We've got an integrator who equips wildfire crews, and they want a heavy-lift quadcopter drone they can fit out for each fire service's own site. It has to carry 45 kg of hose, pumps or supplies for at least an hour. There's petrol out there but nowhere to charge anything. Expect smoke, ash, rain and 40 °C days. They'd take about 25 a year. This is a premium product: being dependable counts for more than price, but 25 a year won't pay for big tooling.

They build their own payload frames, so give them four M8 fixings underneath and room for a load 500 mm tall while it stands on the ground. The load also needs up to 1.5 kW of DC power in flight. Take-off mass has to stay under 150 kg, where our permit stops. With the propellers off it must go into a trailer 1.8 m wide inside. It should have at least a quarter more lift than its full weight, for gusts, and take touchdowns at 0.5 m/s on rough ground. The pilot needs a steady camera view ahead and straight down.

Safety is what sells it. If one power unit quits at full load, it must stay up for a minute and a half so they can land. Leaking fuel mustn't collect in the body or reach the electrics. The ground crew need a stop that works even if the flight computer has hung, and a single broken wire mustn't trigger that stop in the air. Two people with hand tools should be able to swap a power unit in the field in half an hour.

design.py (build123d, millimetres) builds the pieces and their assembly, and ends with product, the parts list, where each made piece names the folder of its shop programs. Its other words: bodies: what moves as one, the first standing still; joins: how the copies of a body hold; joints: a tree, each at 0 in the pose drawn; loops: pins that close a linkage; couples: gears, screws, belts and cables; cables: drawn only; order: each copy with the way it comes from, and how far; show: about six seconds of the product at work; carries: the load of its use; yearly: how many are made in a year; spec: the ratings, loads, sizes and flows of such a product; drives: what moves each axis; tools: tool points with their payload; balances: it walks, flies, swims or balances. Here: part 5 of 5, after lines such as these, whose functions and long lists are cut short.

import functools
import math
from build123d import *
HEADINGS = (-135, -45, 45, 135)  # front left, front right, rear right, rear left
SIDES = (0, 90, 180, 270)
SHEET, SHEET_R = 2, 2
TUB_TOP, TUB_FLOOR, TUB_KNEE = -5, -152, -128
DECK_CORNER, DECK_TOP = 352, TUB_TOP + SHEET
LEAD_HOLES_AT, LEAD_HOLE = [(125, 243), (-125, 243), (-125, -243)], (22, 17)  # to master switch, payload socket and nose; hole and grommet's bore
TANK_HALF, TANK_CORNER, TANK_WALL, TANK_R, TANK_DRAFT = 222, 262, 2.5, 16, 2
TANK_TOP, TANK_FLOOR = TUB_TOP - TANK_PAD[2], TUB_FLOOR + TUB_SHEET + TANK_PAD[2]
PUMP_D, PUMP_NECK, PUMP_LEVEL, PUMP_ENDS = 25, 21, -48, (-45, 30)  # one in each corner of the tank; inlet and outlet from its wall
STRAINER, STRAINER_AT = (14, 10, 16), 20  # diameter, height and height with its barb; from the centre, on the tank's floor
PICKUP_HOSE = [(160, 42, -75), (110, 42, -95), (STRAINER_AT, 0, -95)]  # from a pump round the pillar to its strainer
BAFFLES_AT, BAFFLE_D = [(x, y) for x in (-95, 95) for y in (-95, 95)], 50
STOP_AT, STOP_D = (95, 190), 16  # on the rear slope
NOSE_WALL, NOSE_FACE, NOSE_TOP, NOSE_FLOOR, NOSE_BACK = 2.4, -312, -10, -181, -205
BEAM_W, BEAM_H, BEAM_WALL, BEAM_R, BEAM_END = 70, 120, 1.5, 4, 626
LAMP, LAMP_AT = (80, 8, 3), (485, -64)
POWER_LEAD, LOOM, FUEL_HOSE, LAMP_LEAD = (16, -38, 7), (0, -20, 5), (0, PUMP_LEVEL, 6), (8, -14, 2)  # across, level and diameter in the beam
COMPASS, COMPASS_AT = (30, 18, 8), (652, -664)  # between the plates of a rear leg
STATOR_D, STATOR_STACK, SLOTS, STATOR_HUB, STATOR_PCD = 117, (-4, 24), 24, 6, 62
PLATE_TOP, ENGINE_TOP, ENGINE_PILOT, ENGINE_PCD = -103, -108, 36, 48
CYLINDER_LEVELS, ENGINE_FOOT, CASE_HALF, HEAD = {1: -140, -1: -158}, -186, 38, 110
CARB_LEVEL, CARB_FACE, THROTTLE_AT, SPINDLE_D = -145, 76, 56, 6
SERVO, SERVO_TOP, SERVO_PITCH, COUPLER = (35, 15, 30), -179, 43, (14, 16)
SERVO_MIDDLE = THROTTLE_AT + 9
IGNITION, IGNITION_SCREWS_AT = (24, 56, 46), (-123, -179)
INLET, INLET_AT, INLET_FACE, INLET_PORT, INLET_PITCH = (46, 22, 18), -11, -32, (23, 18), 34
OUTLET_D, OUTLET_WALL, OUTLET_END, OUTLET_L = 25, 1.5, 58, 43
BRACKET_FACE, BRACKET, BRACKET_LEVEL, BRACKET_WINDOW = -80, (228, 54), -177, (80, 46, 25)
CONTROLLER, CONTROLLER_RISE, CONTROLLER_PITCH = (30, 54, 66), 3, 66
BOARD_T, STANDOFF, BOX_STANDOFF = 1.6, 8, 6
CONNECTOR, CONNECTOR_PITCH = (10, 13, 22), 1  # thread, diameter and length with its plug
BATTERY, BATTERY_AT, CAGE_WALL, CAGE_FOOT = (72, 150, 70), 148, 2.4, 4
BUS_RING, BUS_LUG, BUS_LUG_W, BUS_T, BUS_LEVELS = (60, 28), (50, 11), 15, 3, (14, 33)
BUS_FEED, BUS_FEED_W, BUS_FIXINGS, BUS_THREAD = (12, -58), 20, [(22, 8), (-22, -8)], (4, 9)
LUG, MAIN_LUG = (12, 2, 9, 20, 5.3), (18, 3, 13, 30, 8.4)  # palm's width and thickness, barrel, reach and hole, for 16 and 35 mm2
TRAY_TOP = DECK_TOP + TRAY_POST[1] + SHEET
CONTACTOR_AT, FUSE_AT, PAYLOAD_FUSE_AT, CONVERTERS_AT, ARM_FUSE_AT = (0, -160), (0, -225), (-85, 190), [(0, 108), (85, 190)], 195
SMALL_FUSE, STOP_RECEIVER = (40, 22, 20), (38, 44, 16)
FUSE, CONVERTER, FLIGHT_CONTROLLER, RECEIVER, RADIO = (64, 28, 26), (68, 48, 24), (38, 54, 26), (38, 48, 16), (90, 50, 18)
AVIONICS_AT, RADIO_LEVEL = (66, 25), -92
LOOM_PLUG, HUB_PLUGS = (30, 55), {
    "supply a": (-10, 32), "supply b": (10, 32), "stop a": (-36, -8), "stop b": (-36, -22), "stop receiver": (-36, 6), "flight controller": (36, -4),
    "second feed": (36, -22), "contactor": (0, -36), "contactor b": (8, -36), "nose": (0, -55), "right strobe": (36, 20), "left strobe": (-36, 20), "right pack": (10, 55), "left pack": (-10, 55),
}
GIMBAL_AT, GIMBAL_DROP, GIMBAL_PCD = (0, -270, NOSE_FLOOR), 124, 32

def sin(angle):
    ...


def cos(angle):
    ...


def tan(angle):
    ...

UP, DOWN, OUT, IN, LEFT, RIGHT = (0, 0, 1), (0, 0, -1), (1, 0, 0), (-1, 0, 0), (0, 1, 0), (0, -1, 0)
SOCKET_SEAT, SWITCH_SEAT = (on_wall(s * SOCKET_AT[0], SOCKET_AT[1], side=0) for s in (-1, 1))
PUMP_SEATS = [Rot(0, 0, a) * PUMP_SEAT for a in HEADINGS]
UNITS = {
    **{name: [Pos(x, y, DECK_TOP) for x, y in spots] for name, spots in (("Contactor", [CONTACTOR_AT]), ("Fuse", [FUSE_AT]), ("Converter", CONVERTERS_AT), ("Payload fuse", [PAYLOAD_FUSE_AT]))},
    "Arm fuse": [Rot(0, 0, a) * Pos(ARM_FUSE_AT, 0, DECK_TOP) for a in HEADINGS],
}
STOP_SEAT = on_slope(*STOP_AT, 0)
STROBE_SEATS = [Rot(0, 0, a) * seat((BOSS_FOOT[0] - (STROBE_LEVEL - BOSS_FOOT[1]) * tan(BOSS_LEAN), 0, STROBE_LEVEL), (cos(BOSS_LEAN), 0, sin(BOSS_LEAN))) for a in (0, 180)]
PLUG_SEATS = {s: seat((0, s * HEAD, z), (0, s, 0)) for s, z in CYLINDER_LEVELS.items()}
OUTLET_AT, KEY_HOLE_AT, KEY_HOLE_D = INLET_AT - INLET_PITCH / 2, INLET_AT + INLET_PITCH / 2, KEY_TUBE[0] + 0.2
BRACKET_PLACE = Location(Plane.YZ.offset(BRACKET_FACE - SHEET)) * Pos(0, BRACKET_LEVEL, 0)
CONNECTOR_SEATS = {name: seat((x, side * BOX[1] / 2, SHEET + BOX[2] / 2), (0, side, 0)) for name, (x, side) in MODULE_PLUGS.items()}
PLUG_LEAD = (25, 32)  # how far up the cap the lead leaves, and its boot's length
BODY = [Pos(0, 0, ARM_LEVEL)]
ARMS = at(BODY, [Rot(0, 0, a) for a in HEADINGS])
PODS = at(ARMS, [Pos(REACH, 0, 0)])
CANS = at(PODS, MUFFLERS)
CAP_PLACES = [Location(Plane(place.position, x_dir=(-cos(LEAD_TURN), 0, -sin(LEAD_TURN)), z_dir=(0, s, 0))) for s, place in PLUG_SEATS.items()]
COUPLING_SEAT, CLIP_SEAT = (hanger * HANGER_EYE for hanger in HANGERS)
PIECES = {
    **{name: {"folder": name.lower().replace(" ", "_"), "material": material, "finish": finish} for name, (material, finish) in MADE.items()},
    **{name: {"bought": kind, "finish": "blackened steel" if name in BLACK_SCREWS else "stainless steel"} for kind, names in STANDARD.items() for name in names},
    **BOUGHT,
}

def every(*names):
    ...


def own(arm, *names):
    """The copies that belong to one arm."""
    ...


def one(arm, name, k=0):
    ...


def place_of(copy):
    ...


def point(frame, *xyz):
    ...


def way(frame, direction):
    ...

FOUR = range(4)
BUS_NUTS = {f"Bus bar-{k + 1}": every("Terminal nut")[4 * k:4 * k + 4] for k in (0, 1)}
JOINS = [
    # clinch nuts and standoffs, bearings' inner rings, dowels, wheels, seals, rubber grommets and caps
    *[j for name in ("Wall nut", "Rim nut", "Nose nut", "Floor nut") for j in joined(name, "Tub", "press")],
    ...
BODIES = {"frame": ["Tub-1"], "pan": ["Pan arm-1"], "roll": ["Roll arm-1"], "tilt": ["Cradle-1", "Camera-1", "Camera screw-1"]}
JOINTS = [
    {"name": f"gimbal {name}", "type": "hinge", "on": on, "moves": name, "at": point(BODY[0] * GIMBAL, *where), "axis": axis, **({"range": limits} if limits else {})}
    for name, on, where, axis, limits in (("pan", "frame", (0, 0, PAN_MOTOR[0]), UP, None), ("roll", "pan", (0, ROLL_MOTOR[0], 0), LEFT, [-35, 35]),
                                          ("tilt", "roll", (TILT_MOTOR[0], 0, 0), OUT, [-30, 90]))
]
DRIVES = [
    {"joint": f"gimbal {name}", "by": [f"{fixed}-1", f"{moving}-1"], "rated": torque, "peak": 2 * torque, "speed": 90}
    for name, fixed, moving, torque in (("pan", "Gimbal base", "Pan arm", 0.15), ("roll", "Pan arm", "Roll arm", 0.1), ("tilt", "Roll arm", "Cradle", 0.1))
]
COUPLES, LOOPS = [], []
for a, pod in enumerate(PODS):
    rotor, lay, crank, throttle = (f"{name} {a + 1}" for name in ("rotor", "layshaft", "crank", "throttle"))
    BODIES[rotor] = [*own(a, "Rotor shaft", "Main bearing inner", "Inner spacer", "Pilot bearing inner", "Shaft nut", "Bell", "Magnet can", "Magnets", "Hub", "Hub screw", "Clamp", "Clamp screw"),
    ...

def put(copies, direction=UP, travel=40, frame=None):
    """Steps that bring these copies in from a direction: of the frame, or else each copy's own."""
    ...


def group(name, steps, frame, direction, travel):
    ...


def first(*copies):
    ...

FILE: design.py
def module_steps(a):
    pod = PODS[a]
    bring = lambda name, direction=UP, travel=40: put(own(a, name), direction, travel)
    bearing = lambda name, k, direction, travel: put([one(a, f"{name} bearing {ring}", k) for ring in ("inner", "outer")], direction, travel)
    aside = lambda name, steps, direction, travel, frame=pod: group(f"{name} {a + 1}", steps, frame, direction, travel)
    engine = own(a, "Crankcase", "Crankshaft", "Con rod", "Piston", "Cylinder high", "Cylinder low", "Carburettor", "Throttle")
    mufflers = [step for k in (0, 1) for step in aside("muffler " + "ab"[k], [
        *first(one(a, "Muffler can", k)),
        *aside("inlet " + "ab"[k], [*first(one(a, "Muffler inlet", k)), *put([one(a, "Muffler tube", k)])], IN, 70, CANS[2 * a + k]),
        *put([one(a, "Muffler outlet", k)]), *put(own(a, "Muffler end")[2 * k:2 * k + 2]),
    ], OUT, 60, CANS[2 * a + k])]
    hangers = [step for k in (0, 1) for step in aside("hanger " + "ab"[k], [*first(one(a, "Hanger", k)), *put([one(a, "Hanger nut", k)], UP, 12)], DOWN, 20)]
    return [
        *first(one(a, "Carrier")), *bring("Dowel"),
        # a press tube backs the upper bearing's inner ring from below while the shaft goes in; the lower bearing follows, pushed on its inner ring
        *aside("spindle", [*first(one(a, "Bearing tube")), *bearing("Main", 1, DOWN, 70), *bring("Stator"), *bring("Rotor shaft", UP, 100),
                           *bring("Inner spacer", DOWN, 80), *bring("Bearing spacer", DOWN, 80), *bearing("Main", 0, DOWN, 50)], UP, 50),
        *bring("Stator screw", UP, 80), *put([one(a, "Wheel key")], OUT, 8), *put([one(a, "Wheel")], DOWN), *bring("Shaft nut"), *bearing("Pilot", 0, DOWN, 20),
        *aside("layshaft", [*first(one(a, "Layshaft")), *put([one(a, "Wheel key", 1)], OUT), *put([one(a, "Wheel", 1)], DOWN),
                            *bearing("Lay", 0, DOWN, 20), *bearing("Lay", 1, UP, 20)], DOWN, 50),
        *aside("gear case", [*first(one(a, "Gear case")), *aside("input shaft", [*first(one(a, "Input shaft")), *bearing("Input", 0, DOWN, 40)], UP, 70),
                             *bring("Oil seal", DOWN, 20), *bring("Drain plug")], DOWN, 60),
        *bring("Case screw", UP, 60), *bring("Breather plug"), *bring("Clutch shim", DOWN, 20), *bring("Clutch armature", DOWN, 30), *bring("End washer"), *bring("End screw"),
        *aside("engine", [
            *first(*engine), *bring("Crank key", OUT, 8),
            *aside("engine plate", [*first(one(a, "Engine plate")), *bring("Post"), *hangers, *bring("Lower post screw", UP, 70)], UP, 90),
            *aside("cowl", [*first(one(a, "Cowl pan")), *bring("Pan nut", UP, 12)], UP, 90), *bring("Pan screw", UP, 90),
            *bring("Clutch field", UP, 100), *bring("Engine screw", UP, 100), *bring("Clutch rotor", UP, 100), *bring("Crank nut", UP, 90),
            *bring("Fan", UP, 90), *bring("Fan screw", UP, 90), *bring("Cowl roof", UP, 80), *bring("Roof screw"), *bring("Baffle", DOWN, 60), *bring("Baffle screw"),
            *bring("Coupler", DOWN),
            *aside("servo", [*first(one(a, "Servo plate")), *put(own(a, "Servo", "Servo shaft"), DOWN, 40, pod), *bring("Servo screw")], DOWN, 40),
            *bring("Servo plate screw"), *bring("Set screw", UP, 12), *bring("Ignition", IN, 60), *bring("Ignition screw", UP, 60),
        ], DOWN, 90),
        *bring("Upper post screw", UP, 80), *bring("Isolator", UP, 70),
        *aside("bell", [*first(one(a, "Bell")), *bring("Magnet can", DOWN), *bring("Magnets", DOWN)], UP, 60),
        *bring("Hub"), *bring("Hub screw", UP, 70),
        *aside("shroud", [*first(one(a, "Shroud")), *bring("Shroud insert")], DOWN, 220), *bring("Shroud screw", UP, 200),
        *bring("Fuel coupling"), *bring("Coupling nut", UP, 14), *bring("Loom clip"),
        *bring("Spark plug"), *bring("Plug cap"), *bring("Air filter", UP, 90), *bring("Filter cover"), *bring("Filter screw", UP, 90),
        *mufflers, *bring("Muffler screw", UP, 110),
        *aside("bracket", [*first(one(a, "Bracket")), *bring("Bracket standoff", DOWN), *bring("Controller nut"), *bring("Module board"), *bring("Module board screw"),
                           *aside("box", [*first(one(a, "Board box")), *bring("Box connector")], OUT, 40), *bring("Box screw"),
                           *bring("Motor controller", DOWN), *bring("Controller screw")], IN, 60),
        *bring("Hanger screw", UP, 60), *bring("Bracket screw", UP, 60),
    ]


def arm_steps(a):
    """Arm and leg are built on the bench, and slide in between the corner strips as one."""
    arm = ARMS[a]
    bring = lambda name, direction=UP, travel=40: put(own(a, name), direction, travel)
    inside = lambda name, reach: [{"put": [copy], "path": [way(place_of(copy), (0, 0, 8)), way(arm, (reach, 0, 0))]} for copy in own(a, name)]
    sleeves, combs, bolts = (own(a, name) for name in ("Root sleeve", "Loom comb", "Root bolt"))
    return [
        *bring("Strip", OUT), *bring("Strip mirrored", OUT), *bring("Wall screw"),
        *group(f"arm {a + 1}", [
            *first(one(a, "Beam")), *inside("Beam nut", 130), *put(sleeves[:1], IN, 160, arm), *put(combs[:1], IN, 100, arm), *put(combs[1:], OUT, 20, arm),
            *inside("Root nut", -60), *put(sleeves[1:], IN, 60, arm), *bring("Arm end", UP, 160), *bring("Arm end screw"), *bring("Arm lamp"),
            *group(f"leg {a + 1}", [
                *first(one(a, "Leg plate", 1)), *bring("Leg spacer"),
                *group(f"foot {a + 1}", [*first(one(a, "Foot")), *bring("Foot insert")], arm, LEFT, 40),
                *put([one(a, "Leg plate")], LEFT, 40, arm), *bring("Leg screw"), *bring("Foot screw"),
            ], arm, DOWN, 150),
            *put(bolts[:2]),
        ], arm, OUT, 200),
        *bring("Hand bolt"), *put(bolts[2:]), *bring("Strip screw"),
    ]


def fit(name, direction=UP, travel=40):
    return put(every(name), direction, travel)


def tank_seats(k):
    """The four on the belly, or the four under the deck."""
    return [step for name in ("Seat nut", "Tank seat", "Seat screw", "Tank pad") for step in put(every(name)[4 * k:4 * k + 4])]


def strainer_step(a):
    """It goes in through its pump's hole and round the pillar."""
    rise, aside, past = PUMP_LEVEL - TANK_FLOOR - TANK_WALL - STRAINER[2] / 2, PICKUP_HOSE[0][1], math.hypot(*BAFFLES_AT[0]) + BAFFLE_D
    moves = (0, 0, rise), (0, aside, 0), (past, 0, 0), (0, -aside, 0), (120, 0, 0)
    return {"put": own(a, "Strainer"), "path": [way(ARMS[a], move) for move in moves]}


def stack(name, base, steps, direction=UP, travel=120):
    return group(name, [*first(base + "-1"), *steps], BODY[0], direction, travel)


ORDER = [
    *first("Tub-1"), *[step for name in ("Wall nut", "Nose nut", "Floor nut") for step in fit(name, UP, 12)],
    *[{"put": own(k, "Rim nut"), "path": [[0, 0, -6], way(Rot(0, 0, side), (0, -60, 0)), [0, 0, 40]]} for k, side in enumerate(SIDES)],
    *fit("Hard point", DOWN), *fit("Hard point screw"), *fit("Payload socket"), *fit("Master switch"), *fit("Panel nut", UP, 20), *fit("Lintel nut"),
    *tank_seats(0), *fit("Rim pad"), *fit("Tank stop"),
    *[step for a in FOUR for step in arm_steps(a)], *fit("Lintel"), *fit("Lintel screw"), *put(["Compass-1"], IN, 120, ARMS[2]),
    *stack("tank", "Tank", [*[strainer_step(a) for a in FOUR], *fit("Pump grommet"), *fit("Fuel pump", UP, 60)], UP, 180),
    *stack("deck", "Deck", [*fit("Deck nut"), *fit("Tab nut"), *fit("Loom grommet"), *fit("Lead grommet"), *tank_seats(1), *fit("Tray post"), *fit("Tray post screw")]),
    *fit("Deck screw"),
    *stack("bus", "Bus holder", [*[step for bar, side in zip(BUS_NUTS, (DOWN, UP)) for step in group(bar.lower(), [*first(bar), *put(BUS_NUTS[bar])], BODY[0], side, 50)],
                                 *[step for name in ("Bus screw", "Main lug", "Main screw", "Main washer", "Main nut") for step in fit(name, UP, 20)]]),
    *put(every("Battery pad")[:2]), *fit("Battery", UP, 100), *put(every("Battery pad")[2:]),
    *[step for name in ("Battery cage", *UNITS, "Unit screw", "Cable lug", "Terminal screw") for step in fit(name, UP, 100)],
    *stack("tray", "Tray", [*fit("Tray standoff", DOWN), *fit("Hub board"), *fit("Hub board screw"), *fit("Flight controller"), *fit("Satellite receiver"), *fit("Stop receiver")]),
    *fit("Tray screw"),
    *stack("nose", "Nose", [*fit("Radio", UP, 120), *put(every("Gimbal base", "Pan arm", "Roll arm", "Cradle"), DOWN), *fit("Gimbal screw", UP, 20), *fit("Camera", RIGHT, 60), *fit("Camera screw")], RIGHT, 120),
    *fit("Nose washer"), *fit("Nose screw"),
    *[step for a in FOUR for step in (*group(f"module {a + 1}", module_steps(a), PODS[a], DOWN, 280), *put(own(a, "Isolator screw")))],
    *stack("canopy", "Canopy", [*fit("Cover nut", UP, 10), *fit("Cap"), *fit("Lid"), *fit("Cap screw"), *fit("Panel"), *fit("Panel screw"), *fit("Strobe"), *fit("Strobe nut", UP, 20),
                                *fit("Stop button"), *fit("Stop button nut"), *fit("Filler grommet")], UP, 160),
    *fit("Canopy screw"), *fit("Filler cap"), *fit("Propeller CCW"), *fit("Propeller CW"), *fit("Clamp"), *fit("Clamp screw"),
]


# ---------------------------------------------------------------- cables and hoses
def via(frame, *corners):
    return [(frame * Pos(*corner)).position for corner in corners]


def cable(d, finish, *stretches, bend=3.3):
    """Straight runs between the corners, joined by bends of so many diameters' radius."""
    corners = [corner for stretch in stretches for corner in stretch]
    runs = [(b - a).normalized() for a, b in zip(corners, corners[1:])]
    through = [(corners[0], runs[0])]
    for corner, before, after in zip(corners[1:], runs, runs[1:]):
        lead = bend * d * tan(before.get_angle(after) / 2)
        through += [(corner - before * lead, before), (corner + after * lead, after)]
    through += [(corners[-1], runs[-1])]
    through = [stop for stop, following in zip(through, [*through[1:], None]) if not following or (following[0] - stop[0]).length > 0.5]
    return {"d": d, "finish": finish, "through": [["frame", [round(v, 2) for v in p], [round(v, 4) for v in t]] for p, t in through]}


BLACK, RED, HOSE = "black rubber", "red rubber", "black FKM rubber"
HUB_BOARD_TOP = TRAY_TOP - SHEET + STANDOFF + BOARD_T
GLAND = (BRACKET_FACE - SHEET - CONTROLLER[0] + 10, BRACKET_LEVEL + CONTROLLER_RISE - CONTROLLER[2] / 2 - 10)  # x and z of the controller's three
IGNITION_FOOT, IGNITION_TOP = (sum(IGNITION_SCREWS_AT) / 2 + s * IGNITION[2] / 2 for s in (-1, 1))
MAIN_LEAD, PHASE_LEAD, TERMINAL_GAP, TERMINAL_LEVEL = 11, 7, 12, 28  # diameters; a pack's two terminals from its middle, and their level


def from_plug(x, y, level):
    """Rises from an upright plug on the hub board."""
    return via(BODY[0], (x, y, HUB_BOARD_TOP + 1), (x, y, level))


def from_hub(plug, level):
    return from_plug(*HUB_PLUGS[plug], level)


def from_module(pod, plug, reach, aside=0):
    """Leaves a connector of the board's box."""
    return via(pod * BRACKET_PLACE * CONNECTOR_SEATS[plug], *[(0, aside, CONNECTOR[2] + out) for out in (0, reach)])


def arm_cables(a):
    arm, pod, pump = ARMS[a], PODS[a], BODY[0] * PUMP_SEATS[a]
    sx, sy = (math.copysign(1, v) for v in (cos(HEADINGS[a]), sin(HEADINGS[a])))
    plug = lambda shift: from_plug(sx * (LOOM_PLUG[0] + shift), sy * LOOM_PLUG[1], 96 - 2 * max(shift, 0))
    coil = lambda y: via(pod, (-97, y, GLAND[1] + CONTROLLER[2] + 10), (-97, y, -66), (-46, y, -42), (-46, y, STATOR_STACK[0] - 4))
    gland = lambda y, level: via(pod, (GLAND[0], y, level), (GLAND[0], y, GLAND[1]))
    (apart, power, power_d), (_, loom, loom_d), (_, hose, hose_d), (aside, lamp, lamp_d) = POWER_LEAD, LOOM, FUEL_HOSE, LAMP_LEAD
    to_controller = lambda s, x, y: [*via(arm, (320, s * apart, power)), *via(pod, (-240, s * apart, power), (x, y, power), (x, y, -244)), *gland(s * apart, -244)]
    over = lambda y: via(arm, (150, y, 72), (236, y, 58))
    (plus, minus), fused, lug = (z + BUS_T + LUG[2] / 2 for z in BUS_LEVELS), DECK_TOP + 12, BUS_LUG[0] + LUG[3]
    turn_side, nipple, clip = sx * sy, (THROTTLE_AT + 10, -24, CARB_LEVEL + 8), (CLIP_SEAT * Pos(0, 0, 8)).position
    return [
        cable(power_d, RED, via(arm, (lug, BUS_LUG[1], plus), (100, BUS_LUG[1], plus), (138, 0, fused), (ARM_FUSE_AT - SMALL_FUSE[0] / 2, 0, fused))),
        cable(power_d, BLACK, via(arm, (ARM_FUSE_AT + SMALL_FUSE[0] / 2, 0, fused), (230, 0, fused), (268, apart, fused)), to_controller(1, -140, 48)),
        cable(power_d, BLACK, via(arm, (lug, -BUS_LUG[1], minus), (240, -BUS_LUG[1], minus)), to_controller(-1, -148, 26)),
        cable(loom_d, BLACK, plug(0), over(0), via(arm, (325, 0, loom)),
              via(pod, (-230, 0, loom), (-132, 0, loom), (-132, 0, -75), (clip.X, clip.Y, -100), (clip.X, clip.Y, -245)), from_module(pod, "loom", 19)[::-1]),
        cable(lamp_d, BLACK, plug(-5), over(6 * turn_side), via(arm, (315, 6 * turn_side, -10), (365, aside, lamp), (440, aside, lamp),
                                                                 (LAMP_AT[0], aside, LAMP_AT[1]), (LAMP_AT[0], BEAM_W / 2, LAMP_AT[1]))),
        cable(3, BLACK, plug(5), over(-6 * turn_side), via(arm, (276, -5 * turn_side, 15), (276, -5 * turn_side, PUMP_LEVEL + 11))),
        cable(hose_d, HOSE, via(pump, (0, 0, PUMP_ENDS[0]), (0, 0, PUMP_ENDS[0] - 16)), via(arm, *PICKUP_HOSE, (STRAINER_AT, 0, TANK_FLOOR + TANK_WALL + STRAINER[2]))),
        cable(hose_d, HOSE, via(pump, (0, 0, PUMP_ENDS[1]), (0, 0, PUMP_ENDS[1] + 30)), via(arm, (380, 0, hose)), via(pod, (-143, 0, hose)), via(pod * COUPLING_SEAT, (0, 0, 47), (0, 0, 27))),
        cable(hose_d, HOSE, via(pod * COUPLING_SEAT, (0, 0, -15), (0, 0, -28)), via(pod, (-30, -46, -119), (30, -46, -119), (nipple[0], -46, nipple[2]), nipple)),
        *[cable(PHASE_LEAD, BLACK, coil(y)) for y in (-23, 15.5, 23)],
        cable(3, BLACK, coil(-15)),
        cable(3, BLACK, from_module(pod, "controller", 12), gland(0, -238)),
        cable(3, BLACK, from_module(pod, "servo", 12), via(pod, (-20, 0, -238), (30, 0, -204), (SERVO_MIDDLE - SERVO[0] / 2, 0, -204))),
        cable(2, BLACK, from_module(pod, "engine", 8, 2.6), via(pod, (-62, 43, -120), (-42, 43, CYLINDER_LEVELS[1]), (-25, 43, CYLINDER_LEVELS[1]))),
        cable(3, BLACK, from_module(pod, "engine", 14), via(pod, (-38, 0, -114), (-38, 0, PLATE_TOP))),
        cable(3, BLACK, from_module(pod, "engine", 11, -3), via(pod, (-50, -15, -117), (-50, -15, IGNITION_TOP))),
        cable(3, BLACK, via(pod, (-50, 15, IGNITION_TOP), (-50, 15, -116), (-31.6, 15, -116))),
        *[cable(4, BLACK, via(pod * cap, (PLUG_LEAD[1], 0, PLUG_LEAD[0]), (128, 0, PLUG_LEAD[0])),
                via(pod, (-86, s * 126, -276), (-42, s * 84, -274), (-50, s * 20, -232), (-50, s * 20, IGNITION_FOOT)), bend=6)
          for s, cap in zip(PLUG_SEATS, CAP_PLACES)],
    ]


def main_cables():
    """The packs in series, through fuse and contactor to the bus bars."""
    run = lambda finish, *corners: cable(MAIN_LEAD, finish, via(BODY[0], *corners), bend=3.05)
    outer, inner, end, level = BATTERY_AT + TERMINAL_GAP, BATTERY_AT - TERMINAL_GAP, -BATTERY[1] / 2, TERMINAL_LEVEL
    (plus, minus), (feed, lug) = (z + BUS_T + MAIN_LUG[2] / 2 for z in BUS_LEVELS), (BUS_FEED[0], BUS_FEED[1] - MAIN_LUG[3])
    fuse_y, contactor_y, low, stud = FUSE_AT[1], CONTACTOR_AT[1], DECK_TOP + 16, DECK_TOP + 53.5
    return [
        run(RED, (outer, end, level), (outer, fuse_y, level), (FUSE[0] / 2, fuse_y, low)),
        run(RED, (-FUSE[0] / 2, fuse_y, low), (-85, fuse_y, low + 5), (-85, contactor_y, stud), (-20, contactor_y, stud)),
        run(RED, (feed, contactor_y + 7, stud), (feed, -133, stud), (feed, -101, plus), (feed, lug, plus)),
        run(BLACK, (inner, end, level), (inner, -110, level), (85, -110, level), (35, -110, 6), (-35, -110, 6), (-85, -110, level), (-inner, -110, level), (-inner, end, level)),
        run(BLACK, (-outer, end, level), (-outer, -124, level), (-100, -124, level), (-feed, -124, minus), (-feed, lug, minus)),
    ]


def body_cables():
    through = functools.partial(via, BODY[0])
    (first_x, first_y), (second_x, second_y), (payload_x, payload_y) = *CONVERTERS_AT, PAYLOAD_FUSE_AT
    plus, minus, converter_top, fuse_back = *(z + BUS_T / 2 for z in BUS_LEVELS), DECK_TOP + CONVERTER[2], payload_y + SMALL_FUSE[1] / 2
    controller_top, receiver_top, radio_back = TRAY_TOP + FLIGHT_CONTROLLER[2], TRAY_TOP + RECEIVER[2], NOSE_FACE + NOSE_WALL + RADIO[2]

    def to_wall(hole, place, x, y, level):
        """Down through a grommet in the deck, to the back of the master switch or the payload socket."""
        spots = [(hole[0] + x, hole[1] + y, z) for z in (level, -24)]
        return [*through(*spots), *via(BODY[0] * place, (x, -y, -28), (x, -y, -14))]

    switch, socket = functools.partial(to_wall, LEAD_HOLES_AT[0], SWITCH_SEAT), functools.partial(to_wall, LEAD_HOLES_AT[1], SOCKET_SEAT)
    return [
        cable(3, RED, through((20, FUSE_AT[1] + FUSE[1] / 2, 5), (20, -195, 5), (91, -170, 5), (91, 140, 5), (29, 158, 5), (29, 234, 8), (90, 240, 12)), switch(-4, -2, 12)),
        cable(3, RED, through((payload_x + 10, fuse_back, 8), (payload_x + 10, 240, 8), (90, 246, 12)), switch(-2, 4, 12)),
        cable(3, RED, through((first_x + 20, first_y + 10, converter_top), (first_x + 20, first_y + 10, 34), (50, 215, 30), (100, 230, 26)), switch(4, 2, 24)),
        cable(3, RED, through((second_x + 28, second_y + CONVERTER[1] / 2, 12), (second_x + 28, 222, 12)), switch(2, -4, 13)),
        cable(4, BLACK, through((0, BUS_RING[0] / 2, minus), (0, 70, minus + 3), (0, 95, minus + 3), (0, 95, converter_top))),
        cable(4, BLACK, through((7, BUS_RING[0] / 2 - 1, minus), (7, 70, minus), (70, 150, minus + 3), (70, 175, minus + 3), (70, 175, converter_top))),
        cable(4, RED, through((0, BUS_RING[0] / 2, plus), (0, 48, plus), (-20, 66, 8), (-58, 76, 7), (-58, 140, 7), (payload_x + 10, 160, 7), (payload_x + 10, payload_y - SMALL_FUSE[1] / 2, 7))),
        cable(4, RED, through((payload_x - 10, fuse_back, 10), (payload_x - 10, 220, 12)), socket(3, 1, 14)),
        cable(4, BLACK, through((-7, BUS_RING[0] / 2 - 1, minus), (-12, 82, 30), (-30, 145, 30), (-120, 200, 26)), socket(-3, -1, 18)),
        cable(5, BLACK, from_hub("supply a", 106), through((-25, 110, 106), (-25, 110, converter_top))),
        cable(5, BLACK, from_hub("supply b", 106), through((25, 110, 100), (58, 150, 70), (58, 192, 56), (58, 192, converter_top))),
        *[cable(3, BLACK, from_hub(name, 92), through((-62, y, 92), (-62, y, receiver_top))) for name, y in (("stop receiver", -8), ("stop a", -16), ("stop b", -24))],
        *[cable(3, BLACK, through((x, -40, receiver_top), (x, -40, 118), (x + 130, 60, 116), (STOP_AT[0] + side, 148, 45)), via(BODY[0] * STOP_SEAT, (side, 0, -40), (side, 0, -24)))
          for x, side in ((-62, 3), (-68, -3))],
        *[cable(3, BLACK, from_hub(name, 100), through((60, y, 100), (60, y, controller_top))) for name, y in (("flight controller", -4), ("second feed", -22))],
        cable(3, BLACK, through((-60, 12, receiver_top), (-60, 12, 110), (60, 12, 110), (60, 12, controller_top))),
        cable(3, BLACK, through((76, 20, controller_top), (76, 20, 110)), via(ARMS[2], (150, -14, 74), (236, -22, 58), (276, -23, 10), (276, -23, -124), (306, -10, -126),
                                                                           (334, 33, -170), (598, 33, -640), (620, 33, COMPASS_AT[1]), (COMPASS_AT[0] - COMPASS[0] / 2, 33, COMPASS_AT[1]))),
        *[cable(3, BLACK, from_hub(name, 90), through((s * 16, 80, 88), (s * 60, 104, 54), (s * BATTERY_AT, 104, 52), (s * BATTERY_AT, 90, TERMINAL_LEVEL), (s * BATTERY_AT, BATTERY[1] / 2, TERMINAL_LEVEL)))
          for s, name in ((1, "right pack"), (-1, "left pack"))],
        cable(3, BLACK, from_hub("contactor", 90), through((36, -128, 90), (36, -128, 24), (16.7, CONTACTOR_AT[1] + 20, 24))),
        cable(3, BLACK, from_hub("contactor b", 90), through((41, -131, 90), (41, -131, 24), (22, CONTACTOR_AT[1] + 13.9, 24))),
        cable(5, BLACK, from_hub("nose", 98), through((-40, -110, 98), (-112, -190, 48), (*LEAD_HOLES_AT[2], 18), (*LEAD_HOLES_AT[2], -26), (-80, -238, -66), (-30, radio_back, -85))),
        cable(4, BLACK, through((0, -300, RADIO_LEVEL - RADIO[1] / 2), (0, -300, -135), (0, GIMBAL_AT[1], -155), (0, GIMBAL_AT[1], NOSE_FLOOR - 8))),
        *[cable(3, BLACK, from_hub(name, 98), through((s * 110, 28, 98), (s * 165, 0, 75), (s * 205, 0, 75)), via(BODY[0] * place, (0, 0, -40), (0, 0, -11)))
          for s, name, place in zip((1, -1), ("right strobe", "left strobe"), STROBE_SEATS)],
    ]


# Rails: 74 V, 350 A for a minute with all four engines out: two 10S packs in series, 400 A fuse, contactor, plus bar; the minus bar returns to the packs (35 mm2, 11 mm).
#   The motors charge it in flight, and stop at 82 V or at the first cell that a pack reports full (3 mm CAN leads); the packs' boards never open the circuit.
#   Payload: 74 V, 30 A, from the bars through its own fuse to the tail socket (4 mm).
#   12 V, 19 A at peak, twice: one converter from the 5 A tap ahead of the contactor, one from the tap on the bus, each through its own pole of the master switch
#   (3 mm; returns 4 mm) to the hub board (5 mm). Either carries all loads. Every outlet of the board has its own fuse.
#   RUN, 12 V, 4 A: two relays side by side, each held through its own contact of the stop receiver and the stop button (3 mm). One broken lead or relay stops nothing;
#   button or radio command open both. RUN feeds the contactor's coil by two leads (3 mm) and, fused for each arm, its pump (3 mm), ignition and the motor controller's enable.
#   The button is for the ground crew with the rotors still; while they turn, the stop is given by radio, from outside the discs.
# Each rotor motor: its controller, fed from the bars through a 125 A fuse by two leads of 16 mm2 (7 mm), 110 A at peak; three phases of 16 mm2, 150 A at peak;
#   Hall sensors and thermistor 3 mm.
# Each module board: a 5 mm loom (12 V, CAN, FIRE, ENABLE) from the hub board; 3 mm leads to controller, throttle servo, clutch coil and ignition with its tacho line;
#   2 mm to the cylinder's thermistor. Each ignition: crank pickup 3 mm, two plug leads 4 mm. Each arm: a 2 mm lamp lead, and 6 mm fuel hoses from the tank's floor to its
#   own pump, from there under the deck to the coupling, and on to the carburettor. A module comes off at two supply plugs, the loom's connector and the coupling.
#   A TVS array clamps both CAN lines at the loom's connector, and another at the controller's.
# Hub board: flight controller (two feeds, 3 mm) and from there the satellite receiver and the compass, 430 from the nearest power lead (3 mm); strobes (3 mm);
#   fuel levels in the pumps' leads; radio (5 mm) and from there the gimbal (4 mm), whose own drivers and slip rings serve its three motors, encoders and the camera.
# Leads end in latching plugs or are soldered to the tinned bars, and hoses are clipped on their nipples; plugs, clips and ties are left out
CABLES = [*main_cables(), *body_cables(), *[lead for a in FOUR for lead in arm_cables(a)]]

product = {
    "name": "Parallel-hybrid heavy-lift quadcopter",
    "yearly": 25,
    "pieces": PIECES,
    "bodies": BODIES,
    "joins": JOINS,
    "joints": JOINTS,
    "couples": COUPLES,
    "loops": LOOPS,
    "drives": DRIVES,
    "tools": [{"on": "Tub-1", "at": point(BODY[0], 0, 0, TUB_FLOOR), "payload_kg": 45}],
    "balances": True,
    "cables": CABLES,
    "order": ORDER,
    "carries": [{"on": every("Hard point"), "newtons": 45 * 9.81}],
    "show": [
        {"move": {**{f"rotor {a + 1}": 180 for a in FOUR}, "gimbal pan": -50}, "seconds": 1.5},
        {"move": {**{f"rotor {a + 1}": 900 for a in FOUR}, **{f"throttle {a + 1}": 80 for a in FOUR}, "gimbal pan": 50, "gimbal tilt": 70, "gimbal roll": 20}, "seconds": 2.5, "steady": True},
        {"move": {**{f"rotor {a + 1}": 1800 for a in FOUR}, **{f"throttle {a + 1}": 45 for a in FOUR}, "gimbal pan": 0, "gimbal tilt": 0, "gimbal roll": 0}, "seconds": 2, "steady": True},
    ],
    "spec": {
        "grams": 65000,  # dry, counted piece by piece
        "volts": 74,
        "mates": [["Hard point-1", "M8"]],
        "flows": [  # the fuel's way, from tank and pumps to each carburettor, lies in the hoses under "cables"
            {"of": "air", "in": point(PODS[0], CARB_FACE - 2, 0, CARB_LEVEL), "out": point(PODS[0], CASE_HALF + 2, 0, CARB_LEVEL), "open": {"throttle 1": 80}, "bore": 6},
            {"of": "exhaust gas", "in": point(CANS[0], INLET_FACE + 2, 0, INLET_AT), "out": point(CANS[0], OUTLET_END - 2, 0, OUTLET_AT), "bore": 12},
        ],
        "loads": [{"on": "Hub-1", "newtons": 450, "way": UP}],  # full thrust
    },
}
